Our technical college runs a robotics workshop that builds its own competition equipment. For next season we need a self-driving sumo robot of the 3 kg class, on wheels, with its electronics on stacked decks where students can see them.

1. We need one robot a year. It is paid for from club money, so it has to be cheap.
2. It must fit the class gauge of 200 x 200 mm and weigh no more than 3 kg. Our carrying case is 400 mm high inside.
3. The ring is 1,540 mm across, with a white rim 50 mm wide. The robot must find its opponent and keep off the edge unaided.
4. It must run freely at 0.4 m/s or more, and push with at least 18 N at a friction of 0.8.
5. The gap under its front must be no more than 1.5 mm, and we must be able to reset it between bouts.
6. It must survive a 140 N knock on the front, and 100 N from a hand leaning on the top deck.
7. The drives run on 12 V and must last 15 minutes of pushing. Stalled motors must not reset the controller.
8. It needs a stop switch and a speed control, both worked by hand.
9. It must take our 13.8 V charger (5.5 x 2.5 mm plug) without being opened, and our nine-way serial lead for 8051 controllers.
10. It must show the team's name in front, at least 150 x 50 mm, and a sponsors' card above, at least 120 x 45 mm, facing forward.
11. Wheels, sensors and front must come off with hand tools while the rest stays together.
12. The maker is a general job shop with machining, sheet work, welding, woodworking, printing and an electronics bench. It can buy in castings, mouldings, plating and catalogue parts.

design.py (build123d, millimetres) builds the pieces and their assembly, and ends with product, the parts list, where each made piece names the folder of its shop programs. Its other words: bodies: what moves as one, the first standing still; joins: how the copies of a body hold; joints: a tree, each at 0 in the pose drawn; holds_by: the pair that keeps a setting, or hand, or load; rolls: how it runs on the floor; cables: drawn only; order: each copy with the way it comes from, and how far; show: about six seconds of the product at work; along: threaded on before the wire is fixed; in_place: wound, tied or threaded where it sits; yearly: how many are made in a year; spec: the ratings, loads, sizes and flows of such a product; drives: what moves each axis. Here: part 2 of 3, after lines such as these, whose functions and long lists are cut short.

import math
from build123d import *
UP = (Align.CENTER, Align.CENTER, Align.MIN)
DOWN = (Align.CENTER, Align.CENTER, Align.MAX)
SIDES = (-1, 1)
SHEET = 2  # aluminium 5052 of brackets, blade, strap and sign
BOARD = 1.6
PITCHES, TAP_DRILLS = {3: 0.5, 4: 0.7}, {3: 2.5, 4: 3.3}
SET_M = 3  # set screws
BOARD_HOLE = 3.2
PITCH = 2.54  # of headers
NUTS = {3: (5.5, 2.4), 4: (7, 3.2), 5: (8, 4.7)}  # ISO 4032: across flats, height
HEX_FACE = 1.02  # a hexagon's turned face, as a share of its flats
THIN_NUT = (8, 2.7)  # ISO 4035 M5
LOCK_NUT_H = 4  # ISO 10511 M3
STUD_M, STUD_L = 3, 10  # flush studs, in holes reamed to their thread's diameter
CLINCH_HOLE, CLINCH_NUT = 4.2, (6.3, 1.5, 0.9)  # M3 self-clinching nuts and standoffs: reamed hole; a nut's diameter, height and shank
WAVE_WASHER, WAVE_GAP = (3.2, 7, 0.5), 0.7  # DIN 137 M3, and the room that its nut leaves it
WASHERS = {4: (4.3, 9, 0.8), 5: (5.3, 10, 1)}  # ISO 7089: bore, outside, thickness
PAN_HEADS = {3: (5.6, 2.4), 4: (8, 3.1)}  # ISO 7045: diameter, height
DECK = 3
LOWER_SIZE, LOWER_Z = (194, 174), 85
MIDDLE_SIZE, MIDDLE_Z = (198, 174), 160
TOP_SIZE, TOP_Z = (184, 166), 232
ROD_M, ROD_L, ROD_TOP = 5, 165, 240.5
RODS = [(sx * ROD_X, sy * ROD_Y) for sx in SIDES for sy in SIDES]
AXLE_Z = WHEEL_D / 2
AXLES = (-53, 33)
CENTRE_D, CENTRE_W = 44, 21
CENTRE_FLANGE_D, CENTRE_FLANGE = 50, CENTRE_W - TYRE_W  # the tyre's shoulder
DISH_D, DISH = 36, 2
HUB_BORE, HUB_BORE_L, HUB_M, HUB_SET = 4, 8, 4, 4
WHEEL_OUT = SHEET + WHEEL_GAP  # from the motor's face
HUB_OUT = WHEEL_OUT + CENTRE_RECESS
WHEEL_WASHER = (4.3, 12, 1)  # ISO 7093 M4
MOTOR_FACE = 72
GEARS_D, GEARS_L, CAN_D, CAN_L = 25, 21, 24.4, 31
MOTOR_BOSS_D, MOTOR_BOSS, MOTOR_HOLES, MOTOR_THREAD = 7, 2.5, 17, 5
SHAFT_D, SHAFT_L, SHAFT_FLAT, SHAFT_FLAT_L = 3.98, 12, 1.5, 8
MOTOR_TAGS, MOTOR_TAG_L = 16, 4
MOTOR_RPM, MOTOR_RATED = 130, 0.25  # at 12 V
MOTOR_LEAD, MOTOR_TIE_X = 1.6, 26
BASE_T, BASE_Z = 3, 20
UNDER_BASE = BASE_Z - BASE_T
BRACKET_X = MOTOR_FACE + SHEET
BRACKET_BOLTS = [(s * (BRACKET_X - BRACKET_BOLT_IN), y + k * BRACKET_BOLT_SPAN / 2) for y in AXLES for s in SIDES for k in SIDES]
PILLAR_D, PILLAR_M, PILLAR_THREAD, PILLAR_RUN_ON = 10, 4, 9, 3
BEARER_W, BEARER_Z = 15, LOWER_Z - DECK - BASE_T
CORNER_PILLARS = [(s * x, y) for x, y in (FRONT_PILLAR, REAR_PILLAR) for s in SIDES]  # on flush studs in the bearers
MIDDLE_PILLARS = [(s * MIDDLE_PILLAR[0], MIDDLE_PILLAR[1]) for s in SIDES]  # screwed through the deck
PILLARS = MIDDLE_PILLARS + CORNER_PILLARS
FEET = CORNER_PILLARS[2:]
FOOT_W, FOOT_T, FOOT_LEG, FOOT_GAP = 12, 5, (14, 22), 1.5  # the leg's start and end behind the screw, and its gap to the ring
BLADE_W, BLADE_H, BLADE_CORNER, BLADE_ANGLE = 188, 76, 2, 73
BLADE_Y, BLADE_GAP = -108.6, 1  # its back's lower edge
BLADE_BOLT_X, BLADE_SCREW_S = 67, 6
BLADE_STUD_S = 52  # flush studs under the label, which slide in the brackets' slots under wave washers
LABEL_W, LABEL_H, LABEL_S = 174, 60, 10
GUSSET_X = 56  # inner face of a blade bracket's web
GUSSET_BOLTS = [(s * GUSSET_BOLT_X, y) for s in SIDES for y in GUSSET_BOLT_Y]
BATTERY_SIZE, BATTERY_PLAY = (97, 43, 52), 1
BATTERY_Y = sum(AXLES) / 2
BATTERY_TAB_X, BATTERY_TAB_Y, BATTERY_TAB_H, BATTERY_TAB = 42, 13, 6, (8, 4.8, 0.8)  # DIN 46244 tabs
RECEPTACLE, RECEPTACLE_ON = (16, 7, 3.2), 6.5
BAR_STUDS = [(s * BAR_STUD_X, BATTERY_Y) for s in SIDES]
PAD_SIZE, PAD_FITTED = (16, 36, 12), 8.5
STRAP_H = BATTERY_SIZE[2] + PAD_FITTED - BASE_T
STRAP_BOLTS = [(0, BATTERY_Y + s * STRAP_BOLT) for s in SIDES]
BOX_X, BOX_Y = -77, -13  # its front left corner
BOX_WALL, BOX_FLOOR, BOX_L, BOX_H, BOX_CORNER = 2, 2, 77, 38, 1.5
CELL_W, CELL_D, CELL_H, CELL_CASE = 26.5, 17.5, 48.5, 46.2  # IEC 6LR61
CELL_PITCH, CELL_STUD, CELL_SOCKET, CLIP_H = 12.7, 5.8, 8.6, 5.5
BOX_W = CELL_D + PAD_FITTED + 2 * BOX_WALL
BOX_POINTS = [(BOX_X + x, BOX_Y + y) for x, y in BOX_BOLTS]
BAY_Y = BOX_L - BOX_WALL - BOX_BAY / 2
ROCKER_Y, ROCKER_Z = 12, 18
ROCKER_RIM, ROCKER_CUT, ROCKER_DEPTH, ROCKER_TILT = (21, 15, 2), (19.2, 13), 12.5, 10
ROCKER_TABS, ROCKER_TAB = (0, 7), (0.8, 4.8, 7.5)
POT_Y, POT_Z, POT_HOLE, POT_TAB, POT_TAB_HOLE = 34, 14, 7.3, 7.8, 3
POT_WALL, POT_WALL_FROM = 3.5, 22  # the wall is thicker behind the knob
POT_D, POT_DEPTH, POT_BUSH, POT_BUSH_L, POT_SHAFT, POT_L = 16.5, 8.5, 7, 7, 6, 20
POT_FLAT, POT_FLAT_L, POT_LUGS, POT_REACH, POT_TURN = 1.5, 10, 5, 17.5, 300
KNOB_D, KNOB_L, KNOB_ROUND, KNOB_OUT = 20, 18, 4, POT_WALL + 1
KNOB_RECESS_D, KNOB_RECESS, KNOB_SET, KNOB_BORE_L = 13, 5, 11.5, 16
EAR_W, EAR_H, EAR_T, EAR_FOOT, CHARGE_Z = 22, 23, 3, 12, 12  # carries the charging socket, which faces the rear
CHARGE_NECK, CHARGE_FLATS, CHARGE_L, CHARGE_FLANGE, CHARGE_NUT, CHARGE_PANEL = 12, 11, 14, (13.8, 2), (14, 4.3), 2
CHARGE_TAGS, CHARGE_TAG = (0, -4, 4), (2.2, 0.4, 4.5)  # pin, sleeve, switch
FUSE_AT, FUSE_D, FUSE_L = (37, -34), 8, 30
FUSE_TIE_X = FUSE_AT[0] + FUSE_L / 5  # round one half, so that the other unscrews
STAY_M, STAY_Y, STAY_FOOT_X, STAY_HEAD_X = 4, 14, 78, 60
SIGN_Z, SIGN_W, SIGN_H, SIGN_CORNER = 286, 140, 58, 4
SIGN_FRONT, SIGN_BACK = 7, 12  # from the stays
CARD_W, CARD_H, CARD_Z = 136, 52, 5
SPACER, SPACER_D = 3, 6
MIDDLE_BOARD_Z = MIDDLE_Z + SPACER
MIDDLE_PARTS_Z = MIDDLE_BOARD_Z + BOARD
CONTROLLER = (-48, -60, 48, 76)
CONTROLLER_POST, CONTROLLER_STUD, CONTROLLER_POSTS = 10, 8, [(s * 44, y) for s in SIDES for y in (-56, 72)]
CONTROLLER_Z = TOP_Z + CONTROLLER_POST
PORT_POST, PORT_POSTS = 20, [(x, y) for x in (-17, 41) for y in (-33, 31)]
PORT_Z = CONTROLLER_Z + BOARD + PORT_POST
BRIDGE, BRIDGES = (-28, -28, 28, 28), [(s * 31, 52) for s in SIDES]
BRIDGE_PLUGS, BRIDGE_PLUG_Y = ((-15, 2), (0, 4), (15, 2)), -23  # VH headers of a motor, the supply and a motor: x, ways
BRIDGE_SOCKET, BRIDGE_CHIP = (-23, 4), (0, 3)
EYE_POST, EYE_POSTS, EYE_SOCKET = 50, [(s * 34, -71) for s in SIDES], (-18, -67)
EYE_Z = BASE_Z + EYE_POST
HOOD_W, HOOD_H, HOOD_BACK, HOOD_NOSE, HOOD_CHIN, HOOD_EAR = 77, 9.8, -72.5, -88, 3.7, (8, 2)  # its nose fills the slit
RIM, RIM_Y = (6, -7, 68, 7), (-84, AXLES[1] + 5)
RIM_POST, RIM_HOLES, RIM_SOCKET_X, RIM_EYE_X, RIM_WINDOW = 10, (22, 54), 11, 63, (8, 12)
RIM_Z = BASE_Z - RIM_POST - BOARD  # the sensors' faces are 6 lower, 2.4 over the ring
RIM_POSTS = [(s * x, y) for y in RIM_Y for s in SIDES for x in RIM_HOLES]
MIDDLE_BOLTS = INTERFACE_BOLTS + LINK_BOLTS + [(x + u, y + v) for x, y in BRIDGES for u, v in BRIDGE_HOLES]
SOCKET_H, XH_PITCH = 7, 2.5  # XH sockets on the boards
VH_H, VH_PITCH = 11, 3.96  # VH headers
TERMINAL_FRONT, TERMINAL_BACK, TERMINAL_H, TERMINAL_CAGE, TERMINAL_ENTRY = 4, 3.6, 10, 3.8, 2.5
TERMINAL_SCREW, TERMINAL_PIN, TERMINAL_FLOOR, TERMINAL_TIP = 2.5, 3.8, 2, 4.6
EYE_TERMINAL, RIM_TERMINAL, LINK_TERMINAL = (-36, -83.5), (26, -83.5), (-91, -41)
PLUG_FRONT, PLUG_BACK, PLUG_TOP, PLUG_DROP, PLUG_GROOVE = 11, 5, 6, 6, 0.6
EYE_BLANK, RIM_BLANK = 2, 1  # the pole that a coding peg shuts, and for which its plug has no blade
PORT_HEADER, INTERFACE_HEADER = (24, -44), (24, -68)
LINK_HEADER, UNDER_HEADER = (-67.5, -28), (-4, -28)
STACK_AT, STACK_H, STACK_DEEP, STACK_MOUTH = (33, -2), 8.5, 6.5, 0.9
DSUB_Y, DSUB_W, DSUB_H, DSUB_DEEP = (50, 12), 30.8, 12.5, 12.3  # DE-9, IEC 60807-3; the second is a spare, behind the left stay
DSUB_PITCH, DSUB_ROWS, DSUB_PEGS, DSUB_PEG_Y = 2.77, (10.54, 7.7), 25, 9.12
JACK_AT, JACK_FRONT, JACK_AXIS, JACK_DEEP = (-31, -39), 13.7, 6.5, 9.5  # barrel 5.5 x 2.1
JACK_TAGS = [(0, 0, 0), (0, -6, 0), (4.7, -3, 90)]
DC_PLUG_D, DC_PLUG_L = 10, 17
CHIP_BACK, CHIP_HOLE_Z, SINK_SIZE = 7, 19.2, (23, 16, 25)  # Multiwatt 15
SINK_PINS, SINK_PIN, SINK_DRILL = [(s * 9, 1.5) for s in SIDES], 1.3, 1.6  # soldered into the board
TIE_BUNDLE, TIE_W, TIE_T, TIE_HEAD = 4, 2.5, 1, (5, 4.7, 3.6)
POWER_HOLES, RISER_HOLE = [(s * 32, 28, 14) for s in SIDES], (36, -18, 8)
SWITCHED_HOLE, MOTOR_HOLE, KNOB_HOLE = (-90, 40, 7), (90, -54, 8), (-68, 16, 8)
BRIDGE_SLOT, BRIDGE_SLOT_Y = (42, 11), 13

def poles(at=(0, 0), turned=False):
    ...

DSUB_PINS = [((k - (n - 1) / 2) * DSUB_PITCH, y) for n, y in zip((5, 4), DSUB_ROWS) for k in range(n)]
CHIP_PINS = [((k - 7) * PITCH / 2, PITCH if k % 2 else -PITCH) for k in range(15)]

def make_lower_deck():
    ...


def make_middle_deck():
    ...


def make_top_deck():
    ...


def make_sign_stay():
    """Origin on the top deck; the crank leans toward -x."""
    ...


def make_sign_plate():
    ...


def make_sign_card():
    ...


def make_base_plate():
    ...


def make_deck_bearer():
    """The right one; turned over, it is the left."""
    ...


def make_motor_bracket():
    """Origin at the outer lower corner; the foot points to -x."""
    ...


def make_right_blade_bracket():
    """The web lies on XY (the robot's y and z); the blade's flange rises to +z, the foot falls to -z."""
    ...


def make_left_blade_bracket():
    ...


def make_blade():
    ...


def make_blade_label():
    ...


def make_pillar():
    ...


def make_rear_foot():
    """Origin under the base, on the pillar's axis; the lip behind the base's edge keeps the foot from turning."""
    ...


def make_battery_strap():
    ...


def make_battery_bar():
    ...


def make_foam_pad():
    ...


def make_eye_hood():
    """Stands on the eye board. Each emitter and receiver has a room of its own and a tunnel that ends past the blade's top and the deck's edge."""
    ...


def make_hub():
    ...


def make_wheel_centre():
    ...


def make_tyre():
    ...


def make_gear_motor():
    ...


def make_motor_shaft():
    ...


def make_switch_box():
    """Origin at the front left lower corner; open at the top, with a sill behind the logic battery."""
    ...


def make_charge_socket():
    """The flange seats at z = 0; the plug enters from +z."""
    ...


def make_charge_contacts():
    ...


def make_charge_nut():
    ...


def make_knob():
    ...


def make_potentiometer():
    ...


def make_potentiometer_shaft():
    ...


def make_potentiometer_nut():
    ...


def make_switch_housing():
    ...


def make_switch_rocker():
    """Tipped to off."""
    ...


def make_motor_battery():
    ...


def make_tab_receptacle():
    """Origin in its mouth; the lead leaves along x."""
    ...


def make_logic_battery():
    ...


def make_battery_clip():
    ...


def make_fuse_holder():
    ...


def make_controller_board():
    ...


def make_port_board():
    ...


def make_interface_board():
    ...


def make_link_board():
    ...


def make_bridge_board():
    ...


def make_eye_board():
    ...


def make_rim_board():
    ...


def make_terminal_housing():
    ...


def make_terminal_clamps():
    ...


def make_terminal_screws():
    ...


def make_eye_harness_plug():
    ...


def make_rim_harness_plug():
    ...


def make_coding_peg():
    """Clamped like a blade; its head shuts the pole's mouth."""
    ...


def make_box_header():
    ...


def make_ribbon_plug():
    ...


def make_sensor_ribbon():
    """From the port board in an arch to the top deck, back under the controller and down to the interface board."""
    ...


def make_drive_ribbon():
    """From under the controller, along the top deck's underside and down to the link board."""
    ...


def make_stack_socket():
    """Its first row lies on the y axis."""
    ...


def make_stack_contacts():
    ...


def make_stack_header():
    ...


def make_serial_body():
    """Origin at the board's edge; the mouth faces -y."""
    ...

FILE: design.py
def make_serial_shell():
    with BuildPart() as shell:
        face = Plane.XZ.shift_origin((0, 0, DSUB_H / 2))
        with BuildSketch(face):
            RectangleRounded(DSUB_W, DSUB_H, 1)
        extrude(amount=0.5)
        with BuildSketch(face) as mouth:
            Trapezoid(16.8, 7.9, 80, rotation=180)
            fillet(mouth.vertices(), 2.4)
            with Locations(*[(u, 1.42 if v > DSUB_PEG_Y else -1.42) for u, v in DSUB_PINS]):
                Circle(0.6, mode=Mode.SUBTRACT)
        extrude(amount=6.5)
        with BuildSketch(face):  # jack screws
            with GridLocations(DSUB_PEGS, 1, 2, 1):
                RegularPolygon(2.4, 6, major_radius=False)
                Circle(1.2, mode=Mode.SUBTRACT)
        extrude(amount=5.5)
    return shell.part


def make_power_jack():
    with BuildPart() as jack:
        with Locations((0, -JACK_FRONT, 0)):
            Box(9, 3.5, 11, align=(Align.CENTER, Align.MIN, Align.MIN))
            Box(9, JACK_FRONT + 0.8, JACK_AXIS, align=(Align.CENTER, Align.MIN, Align.MIN))
        with Locations(Location((0, -JACK_FRONT, JACK_AXIS), (-90, 0, 0))):
            Cylinder(4, JACK_FRONT + 0.8, align=UP)
            Cylinder(2.75, JACK_DEEP, align=UP, mode=Mode.SUBTRACT)
        with Locations(*[Location((x, y), turn) for x, y, turn in JACK_TAGS]):
            Box(2.2, 0.4, 7)
    return jack.part


def make_power_plug():
    r = DC_PLUG_D / 2
    with BuildPart() as plug:
        with BuildSketch(Plane.XZ) as half:
            Polygon((0, -JACK_DEEP), (2.75, -JACK_DEEP), (2.75, 0), (r, 0), (r, DC_PLUG_L * 0.55), (2.8, DC_PLUG_L), (0, DC_PLUG_L), align=None)
            fillet(half.vertices().group_by(Axis.X)[-1], 1.5)
        revolve(axis=Axis.Z)
    return plug.part


def make_bridge_chip():
    with BuildPart() as chip:
        with Locations((0, CHIP_BACK, 4.5)):
            Box(20, 5, 10.7, align=(Align.CENTER, Align.MAX, Align.MIN))
            Box(20, 1.6, 17.5, align=(Align.CENTER, Align.MAX, Align.MIN))  # tab
        for x, y in CHIP_PINS:
            with Locations((x, y, -3)):
                Box(0.6, 0.5, 8.5, align=UP)
            if y < 0:
                with Locations((x, y, 5.5)):
                    Box(0.6, CHIP_BACK, 0.5, align=(Align.CENTER, Align.MIN, Align.MAX))
        with Locations(Location((0, CHIP_BACK, CHIP_HOLE_Z), (90, 0, 0))):
            Cylinder(1.75, 4, mode=Mode.SUBTRACT)
    return chip.part


def make_heat_sink():
    wide, deep, high = SINK_SIZE
    with BuildPart() as sink:
        with BuildSketch():
            Rectangle(wide, 3, align=(Align.CENTER, Align.MIN))
            Rectangle(6, 7, align=(Align.CENTER, Align.MIN))
            with GridLocations((wide - 1.2) / 5, 1, 6, 1):
                Rectangle(1.2, deep, align=(Align.CENTER, Align.MIN))
        extrude(amount=high)
        with Locations(Location((0, 0, CHIP_HOLE_Z), (-90, 0, 0))):
            Cylinder(1.5, 6, align=UP, mode=Mode.SUBTRACT)
        with Locations(*SINK_PINS):
            Cylinder(SINK_PIN / 2, 3, align=DOWN)
    return sink.part


def make_cable_tie(bundle):
    """Closed round a bundle along y, with its head toward -z."""
    r, (long, _, high) = bundle / 2, TIE_HEAD
    with BuildPart() as tie:
        with Locations((-r - TIE_T / 2, 0, -r - high / 2)):
            Box(*TIE_HEAD)
            fillet(tie.edges().filter_by(Axis.Z), long / 5)
            fillet(tie.faces().sort_by(Axis.Z)[0].edges(), TIE_T / 3)
            Box(2 * TIE_T, TIE_W + 0.6, high, mode=Mode.SUBTRACT)  # the slot
            Box(TIE_T, TIE_W, high)  # the tail, cut flush
        with BuildSketch(Plane.XZ):
            for size, mode in ((r + TIE_T, Mode.ADD), (r, Mode.SUBTRACT)):
                Circle(size, mode=mode)
                Rectangle(size, size, align=Align.MAX, mode=mode)
        extrude(amount=TIE_W / 2, both=True)
    return tie.part


def make_fuse_tie():
    """Origin on the holder's axis: over the holder, through the deck, and closed below it."""
    r, drop = FUSE_D / 2, FUSE_D / 2 + DECK
    with BuildPart() as tie:
        with BuildSketch(Plane.YZ):
            for grow, mode in ((TIE_T, Mode.ADD), (0, Mode.SUBTRACT)):
                Circle(r + grow, mode=mode)
                Rectangle(2 * (r + grow), drop + grow, align=(Align.CENTER, Align.MAX), mode=mode)
        extrude(amount=TIE_W / 2, both=True)
        with Locations((0, r + TIE_T / 2, -drop)):
            Box(*TIE_HEAD, align=DOWN)
    return tie.part


# ---------------------------------------------------------------- standard fasteners
def make_pan_screw(m, length):
    d, h = PAN_HEADS[m]
    with BuildPart() as screw:
        Cylinder(d / 2, h, align=UP)
        fillet(screw.edges().sort_by(Axis.Z)[-1], h / 2)
        Cylinder(m / 2, length, align=DOWN)
        chamfer(screw.edges().sort_by(Axis.Z)[0], 0.12 * m)
        with Locations(Location((0, 0, h)), Location((0, 0, h), 90)):
            Box(m, m / 4, h / 2, align=DOWN, mode=Mode.SUBTRACT)
    return screw.part


def make_socket_screw(m, length, head_d, head_h, edge, key):
    with BuildPart() as screw:
        Cylinder(head_d / 2, head_h, align=UP)
        fillet(screw.edges().sort_by(Axis.Z)[-1], edge)
        Cylinder(m / 2, length, align=DOWN)
        chamfer(screw.edges().sort_by(Axis.Z)[0], 0.12 * m)
        with BuildSketch(Plane.XY.offset(head_h)):
            RegularPolygon(key / 2, 6, major_radius=False)
        extrude(amount=-0.55 * head_h, mode=Mode.SUBTRACT)
    return screw.part


def make_set_screw(length):
    with BuildPart() as screw:
        Cylinder(1.5, length, align=DOWN)
        chamfer(screw.edges().sort_by(Axis.Z)[0], 0.36)
        with BuildSketch():
            RegularPolygon(0.75, 6, major_radius=False)
        extrude(amount=-2, mode=Mode.SUBTRACT)
    return screw.part


def make_stud(m):
    with BuildPart() as stud:
        Cylinder(m / 2, STUD_L, align=UP)
        chamfer(stud.edges().sort_by(Axis.Z)[-1], 0.12 * m)
    return stud.part


def make_clinch_nut():
    d, high, shank = CLINCH_NUT
    with BuildPart() as nut:
        Cylinder(d / 2, high, align=UP)
        Cylinder(CLINCH_HOLE / 2, shank, align=DOWN)
        Hole(1.5)
    return nut.part


def make_rod():
    with BuildPart() as rod:
        Cylinder(ROD_M / 2, ROD_L, align=DOWN)
        chamfer(rod.edges().filter_by(GeomType.CIRCLE), 0.6)
    return rod.part


def hexagon(flats, height, turn=0):
    """A hexagon with turned ends."""
    with BuildPart() as bar:
        Cylinder(0.59 * flats, height, align=UP)
        chamfer(bar.edges().filter_by(GeomType.CIRCLE), (0.59 - HEX_FACE / 2) * flats)
        with BuildSketch():
            RegularPolygon(flats / 2, 6, major_radius=False, rotation=turn)
        extrude(amount=height, mode=Mode.INTERSECT)
    return bar.part


def make_nut(m, flats, height):
    with BuildPart() as nut:
        add(hexagon(flats, height))
        Hole(m / 2)
    return nut.part


def make_lock_nut():
    flats, height = NUTS[3]
    with BuildPart() as nut:
        add(hexagon(flats, height))
        with Locations((0, 0, height)):  # the collar with the nylon ring
            Cone(2.6, 2.2, LOCK_NUT_H - height, align=UP)
        Hole(1.5)
    return nut.part


def make_standoff(length, depth):
    with BuildPart() as standoff:
        add(hexagon(NUTS[3][0], length, 30))
        with Locations((0, 0, 0), (0, 0, length - depth)):
            Cylinder(1.5, depth, align=UP, mode=Mode.SUBTRACT)
    return standoff.part


def make_stud_standoff():
    with BuildPart() as standoff:
        add(hexagon(NUTS[3][0], CONTROLLER_POST, 30))
        Cylinder(1.175, 0.75, align=DOWN)  # undercut
        with Locations((0, 0, -0.75)):
            Cylinder(1.5, CONTROLLER_STUD - 0.75, align=DOWN)
        chamfer(standoff.edges().group_by(Axis.Z)[0], 0.3)
        with Locations((0, 0, CONTROLLER_POST)):
            Cylinder(1.5, 6, align=DOWN, mode=Mode.SUBTRACT)
    return standoff.part


def make_ring(bore, outside, height):
    """A washer or a spacer."""
    with BuildPart() as ring:
        Cylinder(outside / 2, height, align=UP)
        Hole(bore / 2)
    return ring.part


# ---------------------------------------------------------------- cables
def wire(d, finish, *corners):
    """A cable that sweeps round its corners, through the middle of each inner leg."""
    points = [Vector(c) for c in corners]
    legs = list(zip(points, points[1:]))
    spots = [legs[0][0], *((a + b) / 2 for a, b in legs[1:-1]), legs[-1][1]]
    return {"d": d, "finish": finish, "through": [["frame", list(p), list((b - a).normalized())] for p, (a, b) in zip(spots, legs)]}


def loom(d, colours, starts, corners, ends):
    """Wires that lie side by side along the corners, each with a way in and a way out of its own."""
    points, across, rings = [Vector(c) for c in corners], Vector(1, 0.3, 0.2), []
    radius = 0.53 * d / math.sin(math.pi / len(colours))
    for k, p in enumerate(points):
        along = (points[min(k + 1, len(points) - 1)] - points[max(k - 1, 0)]).normalized()
        across = (across - along * across.dot(along)).normalized()
        rings.append([p + across.rotate(Axis((0, 0, 0), along), 360 * n / len(colours)) * radius for n in range(len(colours))])
    return [wire(d, f"{colour} plastic", *start, *(ring[n] for ring in rings), *end) for n, (colour, start, end) in enumerate(zip(colours, starts, ends))]


def tied(corners, leg, past=0):
    """The place of a cable tie so far past the middle of a leg, its head up and outward."""
    a, b = Vector(corners[leg]), Vector(corners[leg + 1])
    along, head = (b - a).normalized(), Vector(0.3, 0.5, -1)
    head = (head - along * head.dot(along)).normalized()
    return Plane((a + b) / 2 + along * past, along.cross(head), head).location


def through(hole, z, way=1, dx=0, dy=0, reach=7):
    """Two corners that lead a cable straight through a hole in the deck whose top is at z."""
    return [(hole[0] + dx, hole[1] + dy, z - DECK / 2 + s * way * reach) for s in SIDES]


def motor_tags(side, axle):
    """The two leads turn back from a motor's tags and lie along its can, under a tie."""
    tag, turn, top = MOTOR_FACE - GEARS_L - CAN_L - MOTOR_TAG_L, 8, AXLE_Z + (CAN_D + MOTOR_LEAD) / 2
    return [[(side * x, axle + s * MOTOR_TAGS / 2, AXLE_Z) for x in (tag, turn)] + [(side * x, axle + s * MOTOR_LEAD / 2, top) for x in (turn, 2 * MOTOR_TIE_X - turn)] for s in SIDES]


def bridge_pole(bridge, plug, way, over=12):
    """Over a way of one of a bridge's headers, and in it."""
    (x, y), (at, ways) = BRIDGES[bridge], BRIDGE_PLUGS[plug]
    return [(x + at + (way - (ways - 1) / 2) * VH_PITCH, y + BRIDGE_PLUG_Y, MIDDLE_PARTS_Z + VH_H + h) for h in (over, 0)]


def from_below(bridge, plug, way):
    (x, _, z), _ = end = bridge_pole(bridge, plug, way)
    return [(x, BRIDGE_SLOT_Y, MIDDLE_Z - 16), (x, BRIDGE_SLOT_Y, z), *end]


def to_rear_rim(side):
    """Outside the middle pillar, over the rear motor, and under it from behind."""
    x, y = side * RIM_SOCKET_X, RIM_Y[1]
    return [(side * 65, -40, 60), (side * 65, 40, 60), (side * 40, 56, 50), (x, 62, 29), (x, y, 29), (x, y, RIM_PARTS_Z + SOCKET_H)]


def into_socket(x, y, z, count, along=(1, 0), way=1):
    """Each wire's last leg into an XH socket that stands on the face at z."""
    row = [(k - (count - 1) / 2) * XH_PITCH for k in range(count)]
    return [[(x + u * along[0], y + u * along[1], z + way * (SOCKET_H + h)) for h in (9, 0)] for u in row]


def under_plug(terminal, numbers):
    y, z = terminal[1] + 0.5 - (PLUG_FRONT + PLUG_BACK) / 2, MIDDLE_PARTS_Z - PLUG_DROP
    return [[(poles(terminal)[k][0], y, z + h) for h in (1.5, -7)] for k in numbers]


POWER, SIGNAL = ("red", "black"), ("white", "grey", "white", "black", "white", "grey")
FRONT, REAR = AXLES
LEFT_POWER_HOLE, RIGHT_POWER_HOLE = POWER_HOLES
TAB_X, TAB_Y, TAB_Z = BATTERY_TAB_X - BATTERY_TAB[0] + RECEPTACLE_ON, BATTERY_Y + BATTERY_TAB_Y, UNDER_BASE + BATTERY_SIZE[2] + BATTERY_TAB_H - BATTERY_TAB[2] / 2
TAB_LEAD_X = TAB_X - RECEPTACLE[0]
FUSE_Z = LOWER_Z + FUSE_D / 2
SWITCH_TAB = (BOX_X + ROCKER_DEPTH + ROCKER_TAB[2], BOX_Y + ROCKER_Y, LOWER_Z + ROCKER_Z)
CHARGE_AT = (BOX_X + BOX_W + EAR_W / 2, BOX_Y + BOX_L, LOWER_Z + CHARGE_Z)
CHARGE_PLUS, CHARGE_MINUS = ([(CHARGE_AT[0], CHARGE_AT[1] - CHARGE_L - CHARGE_TAG[2] - h, CHARGE_AT[2] + z) for h in (0, 8)] for z in CHARGE_TAGS[:2])
CELL_AT = (BOX_X + BOX_WALL + CELL_D / 2, BOX_Y + BAY_Y, LOWER_Z + BOX_FLOOR)
JACK_MOUTH = (JACK_AT[0], JACK_AT[1] - JACK_FRONT, CONTROLLER_Z + BOARD + JACK_AXIS)
FEED_SOCKET, KNOB_SOCKET, JUMPER_SOCKET, JUMPER_PADS = (52, -70), (-46, -10), (-45, -62), (-38, -76)
RIM_PARTS_Z = RIM_Z + BOARD
LEFT_SIGNALS, RIGHT_SIGNALS = (into_socket(x + BRIDGE_SOCKET[0], y + BRIDGE_SOCKET[1], MIDDLE_PARTS_Z, 4, (0, 1)) for x, y in BRIDGES)

WHITE_LEAD = [(*CELL_AT[:2], CELL_AT[2] + CELL_CASE + CLIP_H), (*CELL_AT[:2], 146), (-69, 48, 172), (-81, 49, 198), (-75, 49, 218), (-78, 44, 242),
              (-85, 18, 241), (-87, -6, 236), (-76, -46, 236), (-64, -80, 242), (-50, -95, 246), (JACK_MOUTH[0], -87, JACK_MOUTH[2]),
              (JACK_MOUTH[0], JACK_MOUTH[1] - DC_PLUG_L, JACK_MOUTH[2])]
EYE_LOOM = [(-35, -85, 130), (-42, -78, 121), (-58, -70, 114), (-75, -60, 111), (-77, -66, 97), (-62, -77, 97), (-50.5, -77, 96), (-49.5, -78, 80), (-50.5, -77, 60), (-41, -81, 44), (-25, -78, 45)]
RIM_LOOM = [(37, -88, 135), (41, -83, 117), (26, -77, 106), (0, -73, 108), (-36, -69, 107), (-58, -65, 109), (-72, -53, 106), (-74, -63, 88), (-59, -75, 95), (-46.5, -77.5, 94),
            (-44.5, -76.5, 82), (-48.5, -74.5, 64)]
LEFT_MOTOR_LOOM = [(-44, -66, 53), (-45, -79, 55), (-48.5, -80.5, 83), (-45.5, -77.5, 97), (-45, -60, 94), (-42, -34, 97), (-35, -12, 104), (-42, 8, 128)]
RIGHT_MOTOR_LOOM = [(45, -46, 68), (37, -33, 74), (*RISER_HOLE[:2], 73), (*RISER_HOLE[:2], 96), (62, -8, 93), (74, -44, 90), (90, -58, 94), (95, -60, 128),
                    *through(MOTOR_HOLE, MIDDLE_Z, reach=10), (84, -52, 184), (72, -38, 176), (66, -8, 176), (52, 10, 188)]
FEED_LOOM = [(40, 18, 200), (62, 4, 186), (68, -22, 186), (70, -40, 184), (78, -50, 178), (82, -62, 188), (60, -78, 192), (51, -74, 188)]
DRIVE_LOOM = [(-80, -32, 181), (-80, -18, 185), (-80, 4, 179), (-78, 26, 174), (-60, 36, 186)]
JUMPER_LOOM = [(-15, -72, 180), (-20, -63, 197), (-39, -53, 198), (-44, -55, 186)]

# Rails
#   12 V: lead battery, 1.3 Ah; 2 A while the wheels slip, 4 A with all motors stalled. Plus: tab, 65 mm of lead, 5 A slow fuse, master rocker (the stop),
#     left bridge, right bridge, and through its own 0.5 A resettable fuse the interface board. The charging socket (13.8 V, 0.3 A, pin plus)
#     lies between fuse and rocker, so the battery is charged in place with the robot off.
#   9 V: 6LR61 block, 70 mA, by the white lead to the controller's jack, 0.2 A resettable fuse, slide switch and 7805.
#   5 V: a 7805 on each bridge (36 mA), on the interface board (100 mA, 160 in a burst: sensors and comparators) and on the controller (70 mA, with the port board).
#     The controller's 5 V also comes down the sensor ribbon for the knob, the lamps and the pull-ups; the comparators only pull down,
#     and the battery's divider passes 100k, so neither supply feeds the other while that is off.
# Loads
#   Each motor: one channel of its side's L298 (2 A; the motor stalls at 1.1 A), by a red and a black lead. No brakes, encoders or fans.
#   Bridge inputs: port 1, 74HC14, drive ribbon, link board, four wires a side; pulled low at the bridge.
#   Rim sensors: a three-core cable each to the right plug, a trimmer and an LM339. Eye board: six wires to the left plug and an LM339. Both: sensor ribbon, port 0.
#   The eyes' 5 V and their emitters' 38 kHz bursts come over the jumper lead on the interface board; a trimmer sets the bursts' current, and so the range.
#   Knob: three wires to the interface board, sensor ribbon, MCP3004 on the port board. The start button is on the controller.
CABLES = [
    wire(4, "#efe9d6 plastic", *WHITE_LEAD),
    wire(2, "red plastic", (TAB_LEAD_X, TAB_Y, TAB_Z), (13, TAB_Y + 1, TAB_Z), (15, TAB_Y, 92), (11, -18, 90), (10, FUSE_AT[1], FUSE_Z), (FUSE_AT[0] - FUSE_L / 2, FUSE_AT[1], FUSE_Z)),
    wire(2, "red plastic", (FUSE_AT[0] + FUSE_L / 2, FUSE_AT[1], FUSE_Z), (64, FUSE_AT[1], FUSE_Z), (74, -51, 88), (89, -42, 88), (72, 0, 90), (40, 0, 104), (-6, -6, 104),
         (-36, *SWITCH_TAB[1:]), SWITCH_TAB),
    wire(1.6, "red plastic", *CHARGE_PLUS, (-28, 20, 102), (-28, SWITCH_TAB[1] + 1.8, SWITCH_TAB[2]), (SWITCH_TAB[0], SWITCH_TAB[1] + 1.8, SWITCH_TAB[2])),
    wire(1.6, "black plastic", *CHARGE_MINUS, (-40, 18, 92), (-14, 10, 96), (-14, TAB_Y + 3, TAB_Z), (-TAB_LEAD_X, TAB_Y + 1.8, TAB_Z)),
    wire(2, "red plastic", (SWITCH_TAB[0] - 3, SWITCH_TAB[1], SWITCH_TAB[2] + ROCKER_TABS[1] + 0.4), (SWITCH_TAB[0] - 3, SWITCH_TAB[1], 130), (-88, 26, 131), (-88, 52, 118), (-87, 58, 141),
         *through(SWITCHED_HOLE, MIDDLE_Z, reach=9), (-84, 50, 186), (-69, 30, 187), (-58, 20, 196), (-44, 24, 200), *bridge_pole(0, 1, 0, 20)),
    wire(2, "black plastic", (-TAB_LEAD_X, TAB_Y, TAB_Z), (-13, TAB_Y - 1, TAB_Z), (-15, TAB_Y, 108), (-26, 12, 124), *from_below(0, 1, 3)),
    *[wire(2, f"{colour} plastic", *bridge_pole(0, 1, k, 24)[::-1], (0, y, 202), *bridge_pole(1, 1, k, 24)) for colour, k, y in zip(POWER, (1, 2), (35, 21))],
    *loom(MOTOR_LEAD, POWER, motor_tags(-1, FRONT), LEFT_MOTOR_LOOM, [from_below(0, 0, k) for k in (0, 1)]),
    *loom(MOTOR_LEAD, POWER, motor_tags(1, FRONT), RIGHT_MOTOR_LOOM, [bridge_pole(1, 2, k) for k in (0, 1)]),
    *loom(MOTOR_LEAD, POWER, motor_tags(-1, REAR), [(-41, 31, 66), *through(LEFT_POWER_HOLE, LOWER_Z, dx=1, reach=10), (-20, 16, 124)], [from_below(0, 2, k) for k in (0, 1)]),
    *loom(MOTOR_LEAD, POWER, motor_tags(1, REAR), [(42, 34, 65), *through(RIGHT_POWER_HOLE, LOWER_Z, dx=-1, dy=4, reach=12), (20, 16, 124)], [from_below(1, 0, k) for k in (0, 1)]),
    *loom(1.6, ("white", "#2a3566"), [bridge_pole(1, 1, k, 18)[::-1] for k in (0, 3)], FEED_LOOM, into_socket(*FEED_SOCKET, MIDDLE_PARTS_Z, 2, (0, 1))),
    *loom(1.2, SIGNAL, under_plug(EYE_TERMINAL, (0, 1, 3, 4, 6, 7)), EYE_LOOM, into_socket(*EYE_SOCKET, EYE_Z, 6, way=-1)),
    *loom(1.8, ("white", "black", "#3c5a8c", "black"), under_plug(RIM_TERMINAL, (2, 3, 4, 5)), RIM_LOOM, [
        [(-42, -82, 43), (-RIM_SOCKET_X, -83, 34), *into_socket(-RIM_SOCKET_X, RIM_Y[0], RIM_PARTS_Z, 1)[0][1:]],
        [(-40, -80, 38), (RIM_SOCKET_X, -80, 36), *into_socket(RIM_SOCKET_X, RIM_Y[0], RIM_PARTS_Z, 1)[0][1:]],
        [(-52, -62, 56), *to_rear_rim(-1)],
        [(-42, -60, 58), (56, -60, 60), *to_rear_rim(1)]]),
    *loom(1.1, ("white", "white", "red", "black") * 2,
          [[(x + TERMINAL_FRONT + h, y, MIDDLE_PARTS_Z + TERMINAL_ENTRY) for h in (-1.5, 6)] for x, y in poles(LINK_TERMINAL, True)], DRIVE_LOOM,
          LEFT_SIGNALS + [[(-10, 38 + 2 * k, 196), *end] for k, end in enumerate(RIGHT_SIGNALS)]),
    *loom(1.2, ("red", "yellow", "black"),
          [[(BOX_X + POT_WALL + 3.55, BOX_Y + POT_Y + k * POT_LUGS, LOWER_Z + POT_Z + POT_REACH + h) for h in (0, 10)] for k in (-1, 0, 1)],
          [*through(KNOB_HOLE, MIDDLE_Z, reach=14), (-58, 4, 190), (-49, -7, 192)], into_socket(*KNOB_SOCKET, MIDDLE_PARTS_Z, 3)),
    *loom(1.8, ("white", "#3a3f4a"), [[(JUMPER_PADS[0] + s * 2.1 + u, JUMPER_PADS[1], MIDDLE_PARTS_Z + h) for u, h in ((0, 0), (6, 8))] for s in SIDES], JUMPER_LOOM,
          into_socket(*JUMPER_SOCKET, MIDDLE_PARTS_Z, 2, (0, 1))),
]


# ---------------------------------------------------------------- places of the repeated pieces, by what they do
def upright(points, z):
    return [Location((x, y, z)) for x, y in points]


def inverted(points, z):
    return [Location((x, y, z), (180, 0, 0)) for x, y in points]


def on_wheels(out, *turn):
    """A place on each axle, so far outside the motor's face."""
    return [wheel * Location((0, 0, out), turn or (0, 0, 0)) for wheel in WHEELS]


def on_blade(s, out, turn=0):
    return [BLADE * Location((k * BLADE_BOLT_X, s, out), (turn, 0, 0)) for k in SIDES]


WHEEL_NAMES = ("front left", "front right", "rear left", "rear right")
WHEEL_SIDES = [s for _ in AXLES for s in SIDES]
WHEELS = [Plane((s * MOTOR_FACE, y, AXLE_Z), (0, -s, 0), (s, 0, 0)).location for y in AXLES for s in SIDES]
BLADE = Location((0, BLADE_Y, BLADE_GAP), (BLADE_ANGLE, 0, 0))
SWITCH = Plane((BOX_X, BOX_Y + ROCKER_Y, LOWER_Z + ROCKER_Z), (0, 0, 1), (-1, 0, 0)).location
POT = Plane((BOX_X + POT_WALL, BOX_Y + POT_Y, LOWER_Z + POT_Z), (0, 1, 0), (-1, 0, 0)).location
MOTOR_TIES = [Plane((s * MOTOR_TIE_X, y, AXLE_Z + MOTOR_LEAD / 2), (0, y - BATTERY_Y, 0), (0, 0, -1)).location for y in AXLES for s in SIDES]
SPINDLE = POT * Rot(0, 0, POT_TURN / 2)  # at half speed
TERMINALS = [Location((*at, MIDDLE_PARTS_Z), turn) for at, turn in ((EYE_TERMINAL, 0), (RIM_TERMINAL, 0), (LINK_TERMINAL, 90))]
HEADERS = [Location((*PORT_HEADER, PORT_Z + BOARD)), Location((*INTERFACE_HEADER, MIDDLE_PARTS_Z)),
           Location((*UNDER_HEADER, CONTROLLER_Z), (180, 0, 90)), Location((*LINK_HEADER, MIDDLE_PARTS_Z), 270)]
STACK = Location((STACK_AT[0] + PITCH / 2, STACK_AT[1], CONTROLLER_Z + BOARD))
SERIALS = [Location((CONTROLLER[0], y, CONTROLLER_Z + BOARD), 270) for y in DSUB_Y]
CHIPS = upright([(x + BRIDGE_CHIP[0], y + BRIDGE_CHIP[1]) for x, y in BRIDGES], MIDDLE_PARTS_Z)
PEGS = [terminal * Pos(poles()[blank]) for terminal, blank in zip(TERMINALS, (EYE_BLANK, RIM_BLANK))]
CHARGE = Plane(CHARGE_AT, (-1, 0, 0), (0, 1, 0)).location
STAY_FEET, STAY_HEADS = ([(s * x, STAY_Y) for s in SIDES] for x in (STAY_FOOT_X, STAY_HEAD_X))
UPPER_DECKS = {"middle": MIDDLE_Z, "top": TOP_Z}
DECKS = {"lower": LOWER_Z, **UPPER_DECKS}
W4, W5 = WASHERS[4][2], WASHERS[5][2]

PLACES = {
    "Screw M3x6": {"rim": inverted(RIM_POSTS, RIM_Z),
                   "sink": [chip * Location((0, CHIP_BACK - 1.6, CHIP_HOLE_Z), (90, 0, 0)) for chip in CHIPS],
                   "controller": upright(CONTROLLER_POSTS, CONTROLLER_Z + BOARD),
                   "post": inverted(PORT_POSTS, CONTROLLER_Z),
                   "port": upright(PORT_POSTS, PORT_Z + BOARD)},
    "Screw M3x10": {"base": upright(BRACKET_BOLTS, BASE_Z + SHEET),
                    "strap": upright(STRAP_BOLTS, BASE_Z + SHEET),
                    "eye": inverted(EYE_POSTS, UNDER_BASE),
                    "hood": upright(EYE_POSTS, EYE_Z + BOARD + HOOD_EAR[1])},
    "Screw M3x14": {"middle": upright(MIDDLE_BOLTS, MIDDLE_PARTS_Z), "box": upright(BOX_POINTS, LOWER_Z + BOX_FLOOR)},
    "Blade screw": {"blade": on_blade(BLADE_SCREW_S, SHEET), "foot": inverted(GUSSET_BOLTS, UNDER_BASE)},
    "Clinch nut": {f"{hand} {role}": spots for k, hand in enumerate(("Left", "Right"))
                   for role, spots in (("toe", [on_blade(BLADE_SCREW_S, -SHEET, 180)[k]]), ("foot", upright(GUSSET_BOLTS[2 * k:2 * k + 2], BASE_Z + SHEET)))},
    "Stud M3x10": {"blade": on_blade(BLADE_STUD_S, SHEET, 180), "bar": inverted(BAR_STUDS, BASE_Z)},
    "Lock nut": {"base": inverted(BRACKET_BOLTS, UNDER_BASE),
                 "strap": inverted(STRAP_BOLTS, UNDER_BASE),
                 "bar": inverted(BAR_STUDS, UNDER_BASE - SHEET),
                 "blade": on_blade(BLADE_STUD_S, -SHEET - WAVE_GAP, 180),
                 "box": inverted(BOX_POINTS, BEARER_Z),
                 "middle": inverted(MIDDLE_BOLTS, MIDDLE_Z - DECK),
                 "top": inverted(CONTROLLER_POSTS, TOP_Z - DECK)},
    "Washer M4": {"deck": upright(MIDDLE_PILLARS, LOWER_Z),
                  "over top": upright(STAY_FEET, TOP_Z), "under top": inverted(STAY_FEET, TOP_Z - DECK),
                  "over sign": upright(STAY_HEADS, SIGN_Z + SHEET)},
    "Nut M4": {"over top": upright(STAY_FEET, TOP_Z + W4), "under top": inverted(STAY_FEET, TOP_Z - DECK - W4),
               "under sign": inverted(STAY_HEADS, SIGN_Z), "over sign": upright(STAY_HEADS, SIGN_Z + SHEET + W4)},
    "Washer M5": {**{f"under {deck}": inverted(RODS, z - DECK) for deck, z in UPPER_DECKS.items()}, **{f"over {deck}": upright(RODS, z) for deck, z in DECKS.items()}},
    "Nut M5": {**{f"under {deck}": inverted(RODS, z - DECK - W5) for deck, z in UPPER_DECKS.items()}, **{f"over {deck}": upright(RODS, z + W5) for deck, z in UPPER_DECKS.items()}},
    "Thin nut": {"over lower": upright(RODS, LOWER_Z + W5), "under lower": inverted(RODS, BEARER_Z)},
}
TIES = {"Green": [tied(WHITE_LEAD, 5, 2), tied(WHITE_LEAD, 6), tied(JUMPER_LOOM, 2), tied(FEED_LOOM, 2), tied(FEED_LOOM, 6)],
        "Yellow": [tied(DRIVE_LOOM, 0), tied(LEFT_MOTOR_LOOM, 5, 2)],
        "Red": [tied(DRIVE_LOOM, 1), tied(RIGHT_MOTOR_LOOM, 10)],
        "Turquoise": [tied(WHITE_LEAD, 3, -2), tied(RIM_LOOM, 3, 3)],
        "White": [tied(RIM_LOOM, 2), tied(EYE_LOOM, 3)]}


def places(piece):
    return [place for group in PLACES[piece].values() for place in group]


if __name__ == "__main__":
    bracket, motor, shaft, hub, centre, tyre = make_motor_bracket(), make_gear_motor(), make_motor_shaft(), make_hub(), make_wheel_centre(), make_tyre()
    pillar, bearer, rod, stay, pad, receptacle = make_pillar(), make_deck_bearer(), make_rod(), make_sign_stay(), make_foam_pad(), make_tab_receptacle()
    foot = make_rear_foot()
    stud, pillar_stud, tie, motor_tie = make_stud(STUD_M), make_stud(PILLAR_M), make_cable_tie(TIE_BUNDLE), make_cable_tie(CAN_D + MOTOR_LEAD)
    rim_board, bridge_board, chip, sink = make_rim_board(), make_bridge_board(), make_bridge_chip(), make_heat_sink()
    housing, clamps, clamp_screws, peg = make_terminal_housing(), make_terminal_clamps(), make_terminal_screws(), make_coding_peg()
    header, ribbon_plug, serial_body, serial_shell = make_box_header(), make_ribbon_plug(), make_serial_body(), make_serial_shell()
    screw = {size: make_pan_screw(*size) for size in ((3, 6), (3, 10), (3, 14), (4, 10), (4, 14))}
    motor_screw, blade_screw = (make_socket_screw(3, length, 5.7, 1.65, 1.4, 2) for length in (6, 8))
    wheel_screw, hub_screw, clinch_nut = make_socket_screw(4, 10, 7, 4, 0.4, 3), make_set_screw(5), make_clinch_nut()
    nut, thin_nut, lock_nut = {m: make_nut(m, *NUTS[m]) for m in WASHERS}, make_nut(ROD_M, *THIN_NUT), make_lock_nut()
    washer, wheel_washer = {m: make_ring(*size) for m, size in WASHERS.items()}, make_ring(*WHEEL_WASHER)
    spacer, rim_post, wave_washer = make_ring(BOARD_HOLE, SPACER_D, SPACER), make_ring(3, CLINCH_HOLE, RIM_POST), make_ring(*WAVE_WASHER)
    eye_post, port_post, controller_post = make_standoff(EYE_POST, 8), make_standoff(PORT_POST, 10), make_stud_standoff()
    assembly = Compound(children=[
        Location((0, 0, UNDER_BASE)) * make_base_plate(),  # Base plate-1
        *[Location((s * BRACKET_X, y, BASE_Z), 90 - s * 90) * bracket for y in AXLES for s in SIDES],  # Motor bracket
        *[place * motor for place in WHEELS],  # Gear motor
        *[place * shaft for place in WHEELS],  # Motor shaft
        *[place * Pos(s * MOTOR_HOLES / 2) * motor_screw for place in on_wheels(SHEET) for s in SIDES],  # Motor screw
        *[place * hub for place in on_wheels(HUB_OUT)],  # Hub
        *[place * Pos(0, 0, SHAFT_FLAT + 5) * hub_screw for place in on_wheels(HUB_OUT + HUB_SET, -90, 0, 0)],  # Hub set screw
        *[place * centre for place in on_wheels(WHEEL_OUT)],  # Wheel centre
        *[place * tyre for place in on_wheels(WHEEL_OUT + CENTRE_FLANGE)],  # Tyre

        *[place * wheel_washer for place in on_wheels(WHEEL_OUT + CENTRE_W - DISH)],  # Wheel washer
        *[place * wheel_screw for place in on_wheels(WHEEL_OUT + CENTRE_W - DISH + WHEEL_WASHER[2])],  # Wheel screw
        Plane.YZ.offset(-GUSSET_X).location * make_left_blade_bracket(),  # Left blade bracket-1
        Plane.YZ.offset(GUSSET_X).location * make_right_blade_bracket(),  # Right blade bracket-1
        BLADE * make_blade(),  # Blade-1
        BLADE * Pos(0, LABEL_S, SHEET) * make_blade_label(),  # Blade label-1
        *[place * wave_washer for place in on_blade(BLADE_STUD_S, -SHEET, 180)],  # Wave washer
        *[place * pillar for place in upright(PILLARS, BASE_Z)],  # Pillar
        *[place * foot for place in upright(FEET, UNDER_BASE)],  # Rear foot
        *[Location((0, 0, BEARER_Z + BASE_T / 2), (0, 90 - s * 90, 0)) * Pos(0, 0, -BASE_T / 2) * bearer for s in SIDES],  # Deck bearer
        *[place * pillar_stud for place in inverted(CORNER_PILLARS, BEARER_Z + BASE_T)],  # Stud M4x10
        Location((0, BATTERY_Y, UNDER_BASE)) * make_motor_battery(),  # Motor battery-1
        Location((TAB_X, TAB_Y, TAB_Z), 180) * receptacle,  # Tab receptacle-1
        Location((-TAB_X, TAB_Y, TAB_Z)) * receptacle,  # Black receptacle-1
        Location((0, BATTERY_Y, UNDER_BASE - SHEET)) * make_battery_bar(),  # Battery bar-1
        Location((0, BATTERY_Y, BASE_Z)) * make_battery_strap(),  # Battery strap-1
        Location((0, BATTERY_Y, BASE_Z + STRAP_H - PAD_SIZE[2])) * pad,  # Foam pad-1
        *[Location((0, y, RIM_Z), 90 - s * 90) * rim_board for y in RIM_Y for s in SIDES],  # Rim board
        *[place * rim_post for place in inverted(RIM_POSTS, BASE_Z)],  # Rim standoff
        *[place * eye_post for place in upright(EYE_POSTS, BASE_Z)],  # Eye standoff
        Location((0, 0, EYE_Z)) * make_eye_board(),  # Eye board-1
        Location((0, 0, EYE_Z + BOARD)) * make_eye_hood(),  # Eye hood-1
        Location((0, 0, LOWER_Z - DECK)) * make_lower_deck(),  # Lower deck-1
        *[place * rod for place in upright(RODS, ROD_TOP)],  # Corner rod
        *[place * thin_nut for place in places("Thin nut")],  # Thin nut
        Location((BOX_X, BOX_Y, LOWER_Z)) * make_switch_box(),  # Switch box-1
        SWITCH * make_switch_housing(),  # Master switch-1
        SWITCH * make_switch_rocker(),  # Master rocker-1
        POT * make_potentiometer(),  # Potentiometer-1
        SPINDLE * make_potentiometer_shaft(),  # Potentiometer shaft-1
        POT * Pos(0, 0, POT_WALL) * make_potentiometer_nut(),  # Potentiometer nut-1
        SPINDLE * Pos(0, 0, KNOB_OUT) * make_knob(),  # Knob-1
        SPINDLE * Location((0, POT_FLAT + 8, KNOB_OUT + KNOB_SET), (-90, 0, 0)) * make_set_screw(8),  # Knob set screw-1
        CHARGE * make_charge_socket(),  # Charge socket-1
        CHARGE * make_charge_contacts(),  # Charge contacts-1
        CHARGE * Pos(0, 0, CHARGE_PANEL - EAR_T) * make_charge_nut(),  # Charge nut-1
        Location((BOX_X + BOX_W - BOX_WALL - PAD_SIZE[2], CELL_AT[1], CELL_AT[2] + PAD_SIZE[1] / 2), (0, 90, 90)) * pad,  # Foam pad-2
        Location(CELL_AT, 90) * make_logic_battery(),  # Logic battery-1
        Location(CELL_AT, 90) * Pos(0, 0, CELL_CASE) * make_battery_clip(),  # Battery clip-1
        Location((*FUSE_AT, FUSE_Z), (0, 90, 0)) * make_fuse_holder(),  # Fuse holder-1
        Location((FUSE_TIE_X, FUSE_AT[1], FUSE_Z)) * make_fuse_tie(),  # Fuse tie-1
        Location((0, 0, MIDDLE_Z - DECK)) * make_middle_deck(),  # Middle deck-1
        *[place * spacer for place in upright(MIDDLE_BOLTS, MIDDLE_Z)],  # Board spacer
        *[place * screw[3, 14] for place in places("Screw M3x14")],  # Screw M3x14
        Location((0, 0, MIDDLE_BOARD_Z)) * make_interface_board(),  # Interface board-1
        Location((0, 0, MIDDLE_BOARD_Z)) * make_link_board(),  # Link board-1
        *[place * bridge_board for place in upright(BRIDGES, MIDDLE_BOARD_Z)],  # Bridge board
        *[place * chip for place in CHIPS],  # Bridge chip
        *[place * Pos(0, CHIP_BACK) * sink for place in CHIPS],  # Heat sink
        *[place * housing for place in TERMINALS],  # Terminal housing
        *[place * clamps for place in TERMINALS],  # Terminal clamps
        *[place * clamp_screws for place in TERMINALS],  # Terminal screws
        TERMINALS[0] * make_eye_harness_plug(),  # Eye harness plug-1
        TERMINALS[1] * make_rim_harness_plug(),  # Rim harness plug-1
        *[place * peg for place in PEGS],  # Coding peg
        Location((0, 0, TOP_Z - DECK)) * make_top_deck(),  # Top deck-1
        *[place * controller_post for place in upright(CONTROLLER_POSTS, TOP_Z)],  # Controller standoff
        Location((0, 0, CONTROLLER_Z)) * make_controller_board(),  # Controller board-1
        *[place * serial_body for place in SERIALS],  # Serial socket
        *[place * serial_shell for place in SERIALS],  # Serial shell
        Location((*JACK_AT, CONTROLLER_Z + BOARD)) * make_power_jack(),  # Power jack-1
        Location(JACK_MOUTH, (90, 0, 0)) * make_power_plug(),  # Power plug-1
        STACK * make_stack_socket(),  # Stack socket-1
        STACK * make_stack_contacts(),  # Stack contacts-1
        Location((*STACK_AT, PORT_Z), (180, 0, 90)) * make_stack_header(),  # Stack header-1
        *[place * port_post for place in upright(PORT_POSTS, CONTROLLER_Z + BOARD)],  # Port standoff
        Location((0, 0, PORT_Z)) * make_port_board(),  # Port board-1
        *[place * header for place in HEADERS],  # Box header
        *[place * ribbon_plug for place in HEADERS],  # Ribbon plug
        Location((PORT_HEADER[0], 0, 0)) * make_sensor_ribbon(),  # Sensor ribbon-1
        Location((0, LINK_HEADER[1], 0)) * make_drive_ribbon(),  # Drive ribbon-1
        *[Location((s * STAY_FOOT_X, STAY_Y, TOP_Z), 90 - s * 90) * stay for s in SIDES],  # Sign stay
        Location((0, STAY_Y, SIGN_Z)) * make_sign_plate(),  # Sign plate-1
        Location((0, STAY_Y + SIGN_BACK - SHEET, SIGN_Z + CARD_Z + CARD_H / 2), (90, 0, 0)) * make_sign_card(),  # Sign card-1
        *[place * screw[3, 6] for place in places("Screw M3x6")],  # Screw M3x6
        *[place * screw[3, 10] for place in places("Screw M3x10")],  # Screw M3x10
        *[place * screw[4, 10] for place in inverted(PILLARS[:4], UNDER_BASE)],  # Screw M4x10
        *[place * screw[4, 14] for place in upright(MIDDLE_PILLARS, LOWER_Z + W4) + inverted(FEET, UNDER_BASE - FOOT_T)],  # Screw M4x14
        *[place * blade_screw for place in places("Blade screw")],  # Blade screw
        *[place * clinch_nut for place in places("Clinch nut")],  # Clinch nut
        *[place * stud for place in places("Stud M3x10")],  # Stud M3x10
        *[place * lock_nut for place in places("Lock nut")],  # Lock nut
        *[place * nut[4] for place in places("Nut M4")],  # Nut M4
        *[place * nut[5] for place in places("Nut M5")],  # Nut M5
        *[place * washer[4] for place in places("Washer M4")],  # Washer M4
        *[place * washer[5] for place in places("Washer M5")],  # Washer M5
        *[place * motor_tie for place in MOTOR_TIES],  # Motor tie
        *[place * tie for place in TIES["Green"]],  # Green tie
        *[place * tie for place in TIES["Yellow"]],  # Yellow tie
        *[place * tie for place in TIES["Red"]],  # Red tie
        *[place * tie for place in TIES["Turquoise"]],  # Turquoise tie
        *[place * tie for place in TIES["White"]],  # White tie
    ])


# ---------------------------------------------------------------- the product
def each(piece, count):
    return [f"{piece}-{k + 1}" for k in range(count)]


def named(piece, role):
    roles = [name for name, group in PLACES[piece].items() for _ in group]
    return [f"{piece}-{k + 1}" for k, name in enumerate(roles) if name == role]


def put(copies, way=(0, 0, 1), travel=30):
    return {"put": [copies] if isinstance(copies, str) else copies, "from": list(way), "travel": travel}


def group(name, first, *steps):
    return {"group": name, "steps": [{"put": [first] if isinstance(first, str) else first}, *steps]}


def made(name, material, finish):
    return {name: {"folder": name.lower().replace(" ", "_"), "material": material, "finish": finish}}


def bought(name, material, finish, grams, **more):
    return {"bought": name, "material": material, "finish": finish, "grams": grams, **more}


def thread(male, d, pitch, start, end):
    return {"male": male, "d": d, "pitch": pitch, "from": list(start), "to": list(end)}


def standoff_threads(length, depth):
    return [thread(False, 3, 0.5, (0, 0, 0), (0, 0, depth)), thread(False, 3, 0.5, (0, 0, length), (0, 0, length - depth))]


def deck_nuts(side, deck, way, travel):
    """Washers and nuts on the four rods; what is nearest the rod's end goes on last."""
    pieces = ("Nut M5", "Washer M5") if side == "under" and way == ABOVE else ("Washer M5", "Nut M5")
    return [put(named(piece, f"{side} {deck}"), way, travel) for piece in pieces]


def terminal(k):
    return [f"Terminal {part}-{k}" for part in ("housing", "clamps", "screws")]


def serial(k):
    return [f"Serial socket-{k}", f"Serial shell-{k}"]


ABOVE, BELOW, LEFT, RIGHT, AHEAD, BEHIND = (0, 0, 1), (0, 0, -1), (-1, 0, 0), (1, 0, 0), (0, -1, 0), (0, 1, 0)
BLADE_OUT = Plane(BLADE).z_dir
SET_WAY = Plane(SPINDLE).y_dir
SHEET_METAL, ROUND_BAR, DECK_FINISH = "aluminium 5052-H32", "aluminium 6061-T6", "#b08c4a MDF"
MOTOR = f"gear motor 25 mm, 12 V, {MOTOR_RPM} rpm, {MOTOR_RATED} N m, spur gearbox 46:1, 0.7 N m and 1.1 A at stall"
ROCKER = "rectangular rocker switch 21 x 15, cut-out 19.2 x 13, 1-pole, 10 A"
POTENTIOMETER = "rotary potentiometer 16 mm, 10k linear, D shaft 20, M7"
TERMINAL = "terminal block, 8 poles, pcb 5.08 mm, 2.5 mm2, 300 V, 10 A"
SOCKET = "pin header, female 2x8, 2.54 mm pitch, 8.5 mm high"
CHARGER = "DC barrel socket, panel 5.5 x 2.5, M12, 24 V 5 A"
SERIAL = "D-sub socket, 9 ways, angled, for boards"
TIE_COLOURS = {"Green": "#3fbf4a", "Yellow": "#e8d23c", "Red": "#c0281e", "Turquoise": "#3fb5c0", "White": "#e6e6e0"}
WHEEL_PIECES = ("Motor shaft", "Hub", "Hub set screw", "Wheel centre", "Tyre", "Wheel washer", "Wheel screw")

product = {
    "name": "Three-deck 3 kg sumo robot",
    "yearly": 1,
    "pieces": {
        **made("Lower deck", "MDF", DECK_FINISH), **made("Middle deck", "MDF", DECK_FINISH), **made("Top deck", "MDF", DECK_FINISH),
        **made("Base plate", SHEET_METAL, "aluminium"), **made("Motor bracket", SHEET_METAL, "aluminium"),
        **made("Battery strap", SHEET_METAL, "aluminium"), **made("Battery bar", SHEET_METAL, "aluminium"), **made("Deck bearer", SHEET_METAL, "aluminium"),
        **made("Left blade bracket", SHEET_METAL, "aluminium"), **made("Right blade bracket", SHEET_METAL, "aluminium"),
        **made("Blade", SHEET_METAL, "aluminium"), **made("Blade label", "card", "white"),
        **made("Sign plate", SHEET_METAL, "aluminium"), **made("Sign card", "card", "white"), **made("Sign stay", "mild steel S235", "zinc steel"),
        **made("Pillar", ROUND_BAR, "aluminium"), **made("Hub", ROUND_BAR, "aluminium"),
        **made("Wheel centre", "PA12", "#a3adb0 plastic"), **made("Tyre", "rubber NR", "#98a3a3 rubber"),
        **made("Switch box", "PETG", "black plastic"), **made("Eye hood", "PA12", "black plastic"), **made("Rear foot", "PA12", "black plastic"), **made("Foam pad", "foam", "black foam"),
        **made("Controller board", "FR4", "#10241f"), **made("Port board", "FR4", "#1c1f22"), **made("Interface board", "FR4", "#8f7420"),
        **made("Link board", "FR4", "#a8843c"), **made("Bridge board", "FR4", "#8f7420"), **made("Eye board", "FR4", "#1c1f22"), **made("Rim board", "FR4", "#14302a"),
        "Gear motor": bought(MOTOR, "steel", "zinc steel", 96, threads=[thread(False, 3, 0.5, (s * MOTOR_HOLES / 2, 0, 0), (s * MOTOR_HOLES / 2, 0, -MOTOR_THREAD)) for s in SIDES]),
        "Motor shaft": bought(MOTOR, "steel", "steel", 2),
        "Motor battery": bought("sealed lead battery 12 V 1.3 Ah, 97 x 43 x 52", "ABS case with cells", "black plastic", 570),
        **{name: bought("insulated flat receptacle 4.8 x 0.8, crimped on its lead", "brass, tinned, in nylon", finish, 0.8)
           for name, finish in (("Tab receptacle", "#c0281e plastic"), ("Black receptacle", "black plastic"))},
        "Charge socket": bought(CHARGER, "pa6, glass-filled", "black plastic", 2, threads=[thread(True, CHARGE_NECK, 1, (0, 0, -CHARGE_L), (0, 0, 0))]),
        "Charge contacts": bought(CHARGER, "brass, nickel-plated", "nickel", 0.55),
        "Charge nut": bought(CHARGER, "brass, nickel-plated", "nickel", 2.1, threads=[thread(False, CHARGE_NECK, 1, (0, 0, -CHARGE_PANEL - CHARGE_NUT[1]), (0, 0, -CHARGE_PANEL))]),
        "Logic battery": bought("9 V battery 6LR61 alkaline, 0.55 Ah", "steel case with cells", "black paint", 46),
        "Battery clip": bought("snap clip for a 9 V block, on a two-core lead", "pvc", "black plastic", 2.4),
        "Fuse holder": bought("in-line fuse holder 5 x 20 with 5 A slow fuse", "pa66", "black plastic", 5),
        "Master switch": bought(ROCKER, "pa66", "black plastic", 3),
        "Master rocker": bought(ROCKER, "pa66", "#c0281e plastic", 1),
        "Potentiometer": bought(POTENTIOMETER, "zinc steel", "zinc steel", 6.5, threads=[thread(True, POT_BUSH, 0.75, (0, 0, 1), (0, 0, POT_BUSH_L))]),
        "Potentiometer shaft": bought(POTENTIOMETER, "aluminium", "aluminium", 1.6),
        "Potentiometer nut": bought("panel nut M7 x 0.75 with washer", "nickel brass", "nickel", 0.8, threads=[thread(False, POT_BUSH, 0.75, (0, 0, 0), (0, 0, 2.5))]),
        "Knob": bought("plain control knob with set screw, 20 x 18, 6 mm shaft, white", "abs", "white plastic", 5,
                       threads=[thread(False, SET_M, PITCHES[SET_M], (0, KNOB_D / 2, KNOB_SET), (0, POT_SHAFT / 2, KNOB_SET))]),
        "Bridge chip": bought("dual bridge L298N, Multiwatt 15, 46 V, 2 A a channel", "epoxy", "black plastic", 5),
        "Heat sink": bought("heat sink 23 x 16 x 25, tapped M3, with two tinned solder pins", "aluminium", "black anodised aluminium", 11, threads=[thread(False, 3, 0.5, (0, 0, CHIP_HOLE_Z), (0, 6, CHIP_HOLE_Z))]),
        "Terminal housing": bought(TERMINAL, "pa66", "#5b7fa6 plastic", 2.1),
        "Terminal clamps": bought(TERMINAL, "brass, tinned", "tin", 3.36, threads=[thread(False, TERMINAL_SCREW, 0.45, (*at, 5.2), (*at, 6.4)) for at in poles()]),
        "Terminal screws": bought(TERMINAL, "zinc steel", "zinc steel", 1.6, threads=[thread(True, TERMINAL_SCREW, 0.45, (*at, TERMINAL_TIP), (*at, 6.4)) for at in poles()]),
        **{f"{name} harness plug": bought(f"harness plug, 8 poles, 5.08 mm, blades 2.6 x 0.8, coded at pole {blank + 1}", "pa66", "#b3a78a plastic", 6)
           for name, blank in (("Eye", EYE_BLANK), ("Rim", RIM_BLANK))},
        "Coding peg": bought("coding peg for a 5.08 mm terminal", "pa66", "#5b7fa6 plastic", 0.03),
        "Box header": bought("box header 2x8, 2.54 mm pitch, keyed", "pbt", "black plastic", 2.5),
        "Ribbon plug": bought("IDC plug 2x8, keyed", "pbt", "black plastic", 2.5),
        "Sensor ribbon": bought("ribbon cable, 16 ways, 1.27 mm pitch, 185 long", "copper wire in pvc", "#c9ccd0 plastic", 8, flexible=True),
        "Drive ribbon": bought("ribbon cable, 16 ways, 1.27 mm pitch, 120 long", "copper wire in pvc", "#c9ccd0 plastic", 5, flexible=True),
        "Stack socket": bought(SOCKET, "pbt, glass-filled", "black plastic", 0.6),
        "Stack contacts": bought(SOCKET, "phosphor bronze, gold flash", "gold", 0.08),
        "Stack header": bought("stacking pin header 2x8, 2.54 mm pitch, 20 mm between boards", "brass", "black plastic", 2),
        "Serial socket": bought(SERIAL, "pbt", "black plastic", 4),
        "Serial shell": bought(SERIAL, "steel", "nickel", 4),
        "Power jack": bought("DC barrel socket 5.5 x 2.1, for boards, 24 V 2.5 A", "pbt", "black plastic", 1.6),
        "Power plug": bought("DC barrel plug 5.5 x 2.1, moulded on its lead", "pvc", "#efe9d6 plastic", 4),
        **{f"{name} tie": bought("cable tie 2.5 x 100, nylon, 80 N", "pa66", f"{colour} plastic", 0.3, flexible=True) for name, colour in TIE_COLOURS.items()},
        "Motor tie": bought("cable tie 2.5 x 160, nylon, 80 N", "pa66", "black plastic", 0.4, flexible=True),
        "Fuse tie": bought("black cable tie, 2.5 wide, drawn through the deck", "pa66", "black plastic", 0.3, flexible=True),
